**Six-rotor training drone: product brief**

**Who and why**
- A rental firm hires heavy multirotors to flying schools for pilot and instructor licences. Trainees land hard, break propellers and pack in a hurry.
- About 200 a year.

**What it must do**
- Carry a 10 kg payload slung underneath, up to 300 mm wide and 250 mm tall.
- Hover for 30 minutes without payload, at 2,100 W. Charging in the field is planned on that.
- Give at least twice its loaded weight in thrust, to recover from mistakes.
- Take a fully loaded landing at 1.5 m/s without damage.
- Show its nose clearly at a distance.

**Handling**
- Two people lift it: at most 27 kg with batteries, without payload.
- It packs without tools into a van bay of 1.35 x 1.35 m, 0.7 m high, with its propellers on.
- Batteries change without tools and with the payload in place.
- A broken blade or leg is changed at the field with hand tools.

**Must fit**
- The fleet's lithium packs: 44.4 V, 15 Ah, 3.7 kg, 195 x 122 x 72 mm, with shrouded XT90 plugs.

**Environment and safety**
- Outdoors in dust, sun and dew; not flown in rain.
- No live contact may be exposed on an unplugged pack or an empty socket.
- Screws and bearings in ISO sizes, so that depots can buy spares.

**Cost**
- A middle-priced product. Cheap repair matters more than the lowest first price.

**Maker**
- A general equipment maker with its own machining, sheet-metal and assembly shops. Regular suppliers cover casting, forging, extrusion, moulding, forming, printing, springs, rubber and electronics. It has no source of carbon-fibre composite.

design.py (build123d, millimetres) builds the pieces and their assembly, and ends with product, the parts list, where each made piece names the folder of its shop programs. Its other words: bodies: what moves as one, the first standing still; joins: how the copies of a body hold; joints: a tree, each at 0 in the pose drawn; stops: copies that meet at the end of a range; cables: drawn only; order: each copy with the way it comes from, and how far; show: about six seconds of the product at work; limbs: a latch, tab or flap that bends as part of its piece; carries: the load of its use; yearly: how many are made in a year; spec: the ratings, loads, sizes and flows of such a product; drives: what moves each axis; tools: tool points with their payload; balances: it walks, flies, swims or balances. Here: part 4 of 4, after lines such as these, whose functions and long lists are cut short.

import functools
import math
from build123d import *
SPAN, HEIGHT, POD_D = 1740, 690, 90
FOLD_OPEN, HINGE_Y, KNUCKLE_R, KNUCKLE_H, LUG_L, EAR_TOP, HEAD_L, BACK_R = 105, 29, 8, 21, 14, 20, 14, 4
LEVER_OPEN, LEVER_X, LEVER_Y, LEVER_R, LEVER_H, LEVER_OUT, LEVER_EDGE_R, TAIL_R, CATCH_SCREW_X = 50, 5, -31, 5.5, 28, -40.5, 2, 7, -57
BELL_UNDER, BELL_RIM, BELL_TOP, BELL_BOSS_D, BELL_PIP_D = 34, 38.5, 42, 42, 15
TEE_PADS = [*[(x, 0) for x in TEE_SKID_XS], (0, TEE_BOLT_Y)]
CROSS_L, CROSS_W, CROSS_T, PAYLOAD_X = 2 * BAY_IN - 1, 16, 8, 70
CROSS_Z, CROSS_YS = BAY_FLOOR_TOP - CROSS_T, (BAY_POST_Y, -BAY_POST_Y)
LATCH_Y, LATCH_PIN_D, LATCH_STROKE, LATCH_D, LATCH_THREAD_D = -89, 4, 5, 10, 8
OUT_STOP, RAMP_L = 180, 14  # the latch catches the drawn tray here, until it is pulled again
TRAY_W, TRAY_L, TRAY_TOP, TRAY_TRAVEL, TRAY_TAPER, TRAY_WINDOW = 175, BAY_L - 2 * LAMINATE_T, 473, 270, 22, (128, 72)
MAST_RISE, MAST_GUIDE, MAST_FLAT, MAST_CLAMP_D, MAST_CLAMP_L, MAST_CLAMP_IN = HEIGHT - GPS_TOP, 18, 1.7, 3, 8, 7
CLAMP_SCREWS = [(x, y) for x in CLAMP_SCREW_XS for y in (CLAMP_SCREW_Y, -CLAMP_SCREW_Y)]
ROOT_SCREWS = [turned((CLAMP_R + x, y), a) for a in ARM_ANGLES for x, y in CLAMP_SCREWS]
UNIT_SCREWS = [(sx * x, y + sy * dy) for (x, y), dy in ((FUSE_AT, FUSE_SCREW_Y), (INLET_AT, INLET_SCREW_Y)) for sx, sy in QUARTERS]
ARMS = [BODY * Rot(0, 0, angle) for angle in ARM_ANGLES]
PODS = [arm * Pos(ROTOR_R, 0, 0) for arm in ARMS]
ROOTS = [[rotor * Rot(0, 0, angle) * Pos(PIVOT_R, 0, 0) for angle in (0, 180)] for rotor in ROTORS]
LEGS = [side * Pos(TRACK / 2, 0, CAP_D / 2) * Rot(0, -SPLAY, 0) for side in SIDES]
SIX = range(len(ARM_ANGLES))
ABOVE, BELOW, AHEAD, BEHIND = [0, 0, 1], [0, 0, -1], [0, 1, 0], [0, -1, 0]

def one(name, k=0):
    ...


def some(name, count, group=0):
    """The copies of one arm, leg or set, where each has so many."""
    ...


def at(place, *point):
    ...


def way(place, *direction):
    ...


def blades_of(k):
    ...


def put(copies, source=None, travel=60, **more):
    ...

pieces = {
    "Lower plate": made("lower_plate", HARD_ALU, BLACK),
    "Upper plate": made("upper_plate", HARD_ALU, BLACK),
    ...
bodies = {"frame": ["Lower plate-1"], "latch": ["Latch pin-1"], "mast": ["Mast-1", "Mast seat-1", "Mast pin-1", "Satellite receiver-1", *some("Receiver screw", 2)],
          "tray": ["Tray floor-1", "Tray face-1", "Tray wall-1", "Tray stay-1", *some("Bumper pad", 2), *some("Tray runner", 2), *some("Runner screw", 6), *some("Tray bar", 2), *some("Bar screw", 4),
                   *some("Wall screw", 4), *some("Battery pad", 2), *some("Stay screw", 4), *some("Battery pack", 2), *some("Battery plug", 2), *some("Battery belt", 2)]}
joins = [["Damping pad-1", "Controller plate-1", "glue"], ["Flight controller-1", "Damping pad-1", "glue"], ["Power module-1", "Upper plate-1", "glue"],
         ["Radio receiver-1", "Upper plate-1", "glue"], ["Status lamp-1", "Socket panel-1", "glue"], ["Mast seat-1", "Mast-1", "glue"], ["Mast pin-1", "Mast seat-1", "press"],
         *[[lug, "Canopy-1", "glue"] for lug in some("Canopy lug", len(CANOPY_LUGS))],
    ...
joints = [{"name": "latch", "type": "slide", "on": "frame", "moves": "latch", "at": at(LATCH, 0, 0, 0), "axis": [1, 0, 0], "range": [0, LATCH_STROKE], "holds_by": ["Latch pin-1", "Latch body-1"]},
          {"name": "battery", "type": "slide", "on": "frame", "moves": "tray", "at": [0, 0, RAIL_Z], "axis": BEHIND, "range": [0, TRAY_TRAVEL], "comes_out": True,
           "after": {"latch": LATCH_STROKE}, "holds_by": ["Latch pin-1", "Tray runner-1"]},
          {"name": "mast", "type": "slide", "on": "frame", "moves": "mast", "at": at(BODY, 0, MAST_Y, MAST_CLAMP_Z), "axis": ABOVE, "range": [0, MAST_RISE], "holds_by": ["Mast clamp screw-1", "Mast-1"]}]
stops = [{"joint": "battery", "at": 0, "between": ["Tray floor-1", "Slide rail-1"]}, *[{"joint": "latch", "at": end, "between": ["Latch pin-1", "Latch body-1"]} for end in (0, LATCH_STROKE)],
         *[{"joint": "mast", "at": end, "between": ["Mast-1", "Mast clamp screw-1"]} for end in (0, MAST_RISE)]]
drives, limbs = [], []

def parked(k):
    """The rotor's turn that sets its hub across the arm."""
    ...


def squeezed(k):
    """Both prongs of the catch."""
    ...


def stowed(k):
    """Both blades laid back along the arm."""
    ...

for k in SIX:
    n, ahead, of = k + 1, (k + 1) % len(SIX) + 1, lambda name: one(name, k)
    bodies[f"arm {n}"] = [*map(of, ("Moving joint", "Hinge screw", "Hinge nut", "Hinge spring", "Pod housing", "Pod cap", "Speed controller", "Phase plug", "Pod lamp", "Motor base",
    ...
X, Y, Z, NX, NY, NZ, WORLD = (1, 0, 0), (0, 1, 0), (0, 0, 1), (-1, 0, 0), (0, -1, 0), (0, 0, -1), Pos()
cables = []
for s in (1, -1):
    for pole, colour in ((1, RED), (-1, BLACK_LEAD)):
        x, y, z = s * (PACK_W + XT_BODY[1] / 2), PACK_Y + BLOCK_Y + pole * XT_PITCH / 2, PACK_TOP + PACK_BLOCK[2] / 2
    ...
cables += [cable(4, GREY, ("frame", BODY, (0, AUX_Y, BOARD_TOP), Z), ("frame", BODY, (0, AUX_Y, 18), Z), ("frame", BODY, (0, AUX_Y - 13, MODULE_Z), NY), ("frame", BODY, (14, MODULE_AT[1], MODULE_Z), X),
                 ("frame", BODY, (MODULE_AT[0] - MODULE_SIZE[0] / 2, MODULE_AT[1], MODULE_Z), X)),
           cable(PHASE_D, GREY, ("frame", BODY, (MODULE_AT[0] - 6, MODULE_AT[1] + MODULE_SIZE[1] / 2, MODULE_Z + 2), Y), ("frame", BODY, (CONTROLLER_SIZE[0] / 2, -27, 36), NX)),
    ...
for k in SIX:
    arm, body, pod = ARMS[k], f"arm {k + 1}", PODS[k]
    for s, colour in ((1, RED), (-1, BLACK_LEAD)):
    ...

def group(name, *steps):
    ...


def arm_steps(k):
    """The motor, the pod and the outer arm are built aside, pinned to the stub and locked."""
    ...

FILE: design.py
def stub_steps(k):
    """Each stub is built aside with its clamp, set on the lower plate by its dowels and screwed down at once."""
    of, n, inward, out = lambda name: one(name, k), k + 1, way(ARMS[k], *NX), way(ARMS[k], *X)
    return [group(f"stub {n}", put(of("Fixed joint")), put(one("Hinge bush", 2 * k), ABOVE), put(one("Hinge bush", 2 * k + 1), BELOW), put(of("Lock buffer"), out, 20),
                  put(of("Stub tube"), inward, 80), put(some("Locating screw", 2, k), way(ARMS[k], *Y)), put(some("Pinch screw", 4, k), way(ARMS[k], *NY)),
                  put(of("Root clamp"), inward), put(some("Root pin", 2, k), BELOW), put(some("Clamp bolt", 2, k), ABOVE)),
            put(f"@stub {n}", ABOVE), put(some("Root screw", len(CLAMP_SCREWS), k), BELOW)]


def bolt_steps(i):
    lower, upper = some("Blade spring", 2, i)
    return [group(f"blade bolt {i + 1}", put(one("Blade bolt", i)), put(upper, BELOW), put(lower, BELOW)), put(f"@blade bolt {i + 1}", ABOVE)]


def leg_steps(i):
    leg, steps = LEGS[i], []
    for j, s in ((2 * i, 1), (2 * i + 1, -1)):
        steps += [put(one("Strut socket", j), BELOW), put(some("Web bolt", 4, j), ABOVE, 80), put(one("Strut", j), way(leg, *NZ)),
                  put(some("Strut bolt", 2, j), way(leg, 0, s, 0), 40), put(some("Strut nut", 2, j), way(leg, 0, -s, 0), 20)]
    shells, screws = some("Tee shell", 4, i), some("Tee screw", 4, i)
    return [*steps, put(shells[1::2], way(leg, *NX)), put(one("Skid", i), way(leg, *X)), put(shells[::2], way(leg, *X)), put(screws[::2] + some("Skid bolt", 2 * len(TEE_PADS), i), way(leg, *X)),
            put(screws[1::2] + some("Skid nut", 2 * len(TEE_PADS), i), way(leg, *NX)), put(one("Skid cap", 2 * i), way(leg, *Y)), put(one("Skid cap", 2 * i + 1), way(leg, *NY))]


everywhere = lambda name, count=1: some(name, count * len(SIX))
order = [
    put("Lower plate-1"), put(some("Board post", 4), ABOVE), put(some("Board post screw", 4), BELOW), put(some("Plate spacer", 4), ABOVE), put(some("Spacer screw", 4), BELOW),
    put(some("Bay post", 4), BELOW), put(some("Plate screw", 4), ABOVE), *[step for k in SIX for step in stub_steps(k)],
    put(some("Strut web", 4), ABOVE), group("deck", put("Upper plate-1"), put("Socket panel-1", BELOW), put(some("Panel screw", 2), ABOVE)),
    put("@deck", ABOVE, 80), put(some("Root screw", len(ROOT_SCREWS), 1), ABOVE),
    group("board", put("Distribution board-1"), put(everywhere("Arm plug"), ABOVE)), put("@board", ABOVE), put(some("Board screw", 4), ABOVE),
    put(some("Main fuse", 2) + some("Inlet module", 2), ABOVE), put(some("Holder screw", len(UNIT_SCREWS)), BELOW),
    put(some("Power socket", 2), BEHIND), put(some("Socket screw", 4), BEHIND), put(["Status lamp-1", "Status lens-1"], BEHIND),
    *leg_steps(0), *leg_steps(1),
    group("floor", put("Bay floor-1"), put(some("Slide rail", 2), ABOVE), put(some("Floor panel screw", 4), BELOW), put(some("Cross bar", 2), BELOW), put(some("Rail screw", 4), BELOW)),
    put("@floor", BELOW), put(some("Floor screw", 4), BELOW),
    put("Bay front-1", AHEAD), put(some("Front screw", 4), AHEAD), put(some("Rim post", 4), BEHIND), put("Bay rim-1", BEHIND), put(some("Rim screw", 4), BEHIND),
    put("Bay side-1", BELOW, 180), put(some("Side screw", 6), [1, 0, 0]), put("Bay side-2", BELOW, 180), put(some("Side screw", 6, 1), [-1, 0, 0]),
    *[step for k in SIX for step in arm_steps(k)],
    group("controller", put("Controller plate-1"), put("Damping pad-1", ABOVE, 80), put("Flight controller-1", ABOVE, 80)),
    put("@controller", ABOVE), put(some("Hatch screw", 4), ABOVE), put(["Power module-1", "Radio receiver-1"], ABOVE),
    group("receiver", put("Mast seat-1"), put("Satellite receiver-1", ABOVE), put(some("Receiver screw", 2), BELOW)),
    group("antenna", put("Mast-1"), put("@receiver", ABOVE), put("Mast pin-1", AHEAD)),
    put("Mast foot-1", ABOVE), put(some("Mast screw", 2), BELOW), group("hood", put("Canopy-1"), put(some("Canopy lug", 4), BELOW)), put("@hood", ABOVE, 140), put(some("Canopy screw", 4), BELOW),
    put("@antenna", ABOVE, 100), put("Mast clamp screw-1", AHEAD),
    put(everywhere("Hub"), ABOVE), put(everywhere("Hub screw", 4), ABOVE), put(everywhere("Blade washer", 4)[::2], ABOVE), put([blade for k in SIX for blade in blades_of(k)], ABOVE),
    put(everywhere("Blade washer", 4)[1::2], ABOVE), put(everywhere("Hub strap"), ABOVE),
    *[put(one("Blade nut", 2 * k + i), way(ROOTS[k][i], *X), 30) for k in SIX for i in (0, 1)], *[step for i in range(2 * len(SIX)) for step in bolt_steps(i)],
    group("tray", put("Tray floor-1"), put(some("Tray runner", 2), BELOW), put(some("Runner screw", 6), ABOVE), put(some("Tray bar", 2), ABOVE), put(some("Bar screw", 4), BELOW),
          put("Tray face-1", ABOVE), put(some("Wall screw", 2), AHEAD), put("Tray wall-1", ABOVE), put(some("Wall screw", 2, 1), BEHIND), put("Bumper pad-1", BEHIND),
          put("Bumper pad-2", AHEAD), put(some("Battery pad", 2), ABOVE, 160),
          put("Tray stay-1", ABOVE), put(some("Stay screw", 2), BEHIND), put(some("Stay screw", 2, 1), AHEAD),
          *[put([one("Battery pack", i), one("Battery plug", i)], [s, 0, 0], 160) for i, s in enumerate((1, -1))], put(some("Battery belt", 2), in_place="tied")),
    put("@tray", BEHIND, TRAY_TRAVEL), put(["Latch body-1", "Latch pin-1"], [1, 0, 0]),
]

each = lambda name, value: {f"{name} {k + 1}": value for k in SIX}
product = {
    "name": "Six-rotor training drone",
    "yearly": 200,
    "pieces": pieces, "bodies": bodies, "joins": joins, "joints": joints, "stops": stops, "limbs": limbs, "drives": drives, "cables": cables, "order": order,
    "balances": True,
    "tools": [{"on": "Cross bar-1", "at": [0, 0, CROSS_Z], "payload_kg": 10}],
    "carries": [{"on": some("Cross bar", 2), "newtons": 100}],
    "show": [{"move": {"mast": MAST_RISE}, "seconds": 0.5},
             {"move": {f"rotor {k + 1}": 1080 + parked(k) for k in SIX}, "seconds": 3, "steady": True},
             {"move": {**{name: angle for k in SIX for name, angle in {**stowed(k), **squeezed(k)}.items()}, "latch": LATCH_STROKE, "mast": 0}, "seconds": 0.8},
             {"move": each("lever", LEVER_OPEN), "seconds": 0.4},
             {"move": {**each("fold", FOLD_OPEN), **{name: 0 for k in SIX for name in squeezed(k)}, "battery": OUT_STOP}, "seconds": 1.8}],
    "spec": {"size": [None, None, HEIGHT - MAST_RISE], "grams": 21300, "volts": 44.4, "watts": 2100, "run_hours": 0.5,
             "loads": [{"on": "Rotor bell-1", "newtons": 150, "way": ABOVE, "at": at(PODS[0], 0, 0, BELL_TOP)},
                       *[{"on": "Cross bar-1", "newtons": 420, "way": BELOW, "at": [x, CROSS_YS[0], CROSS_Z]} for x in (PAYLOAD_X, -PAYLOAD_X)]]},  # each payload bolt in a landing at 1.5 m/s
}
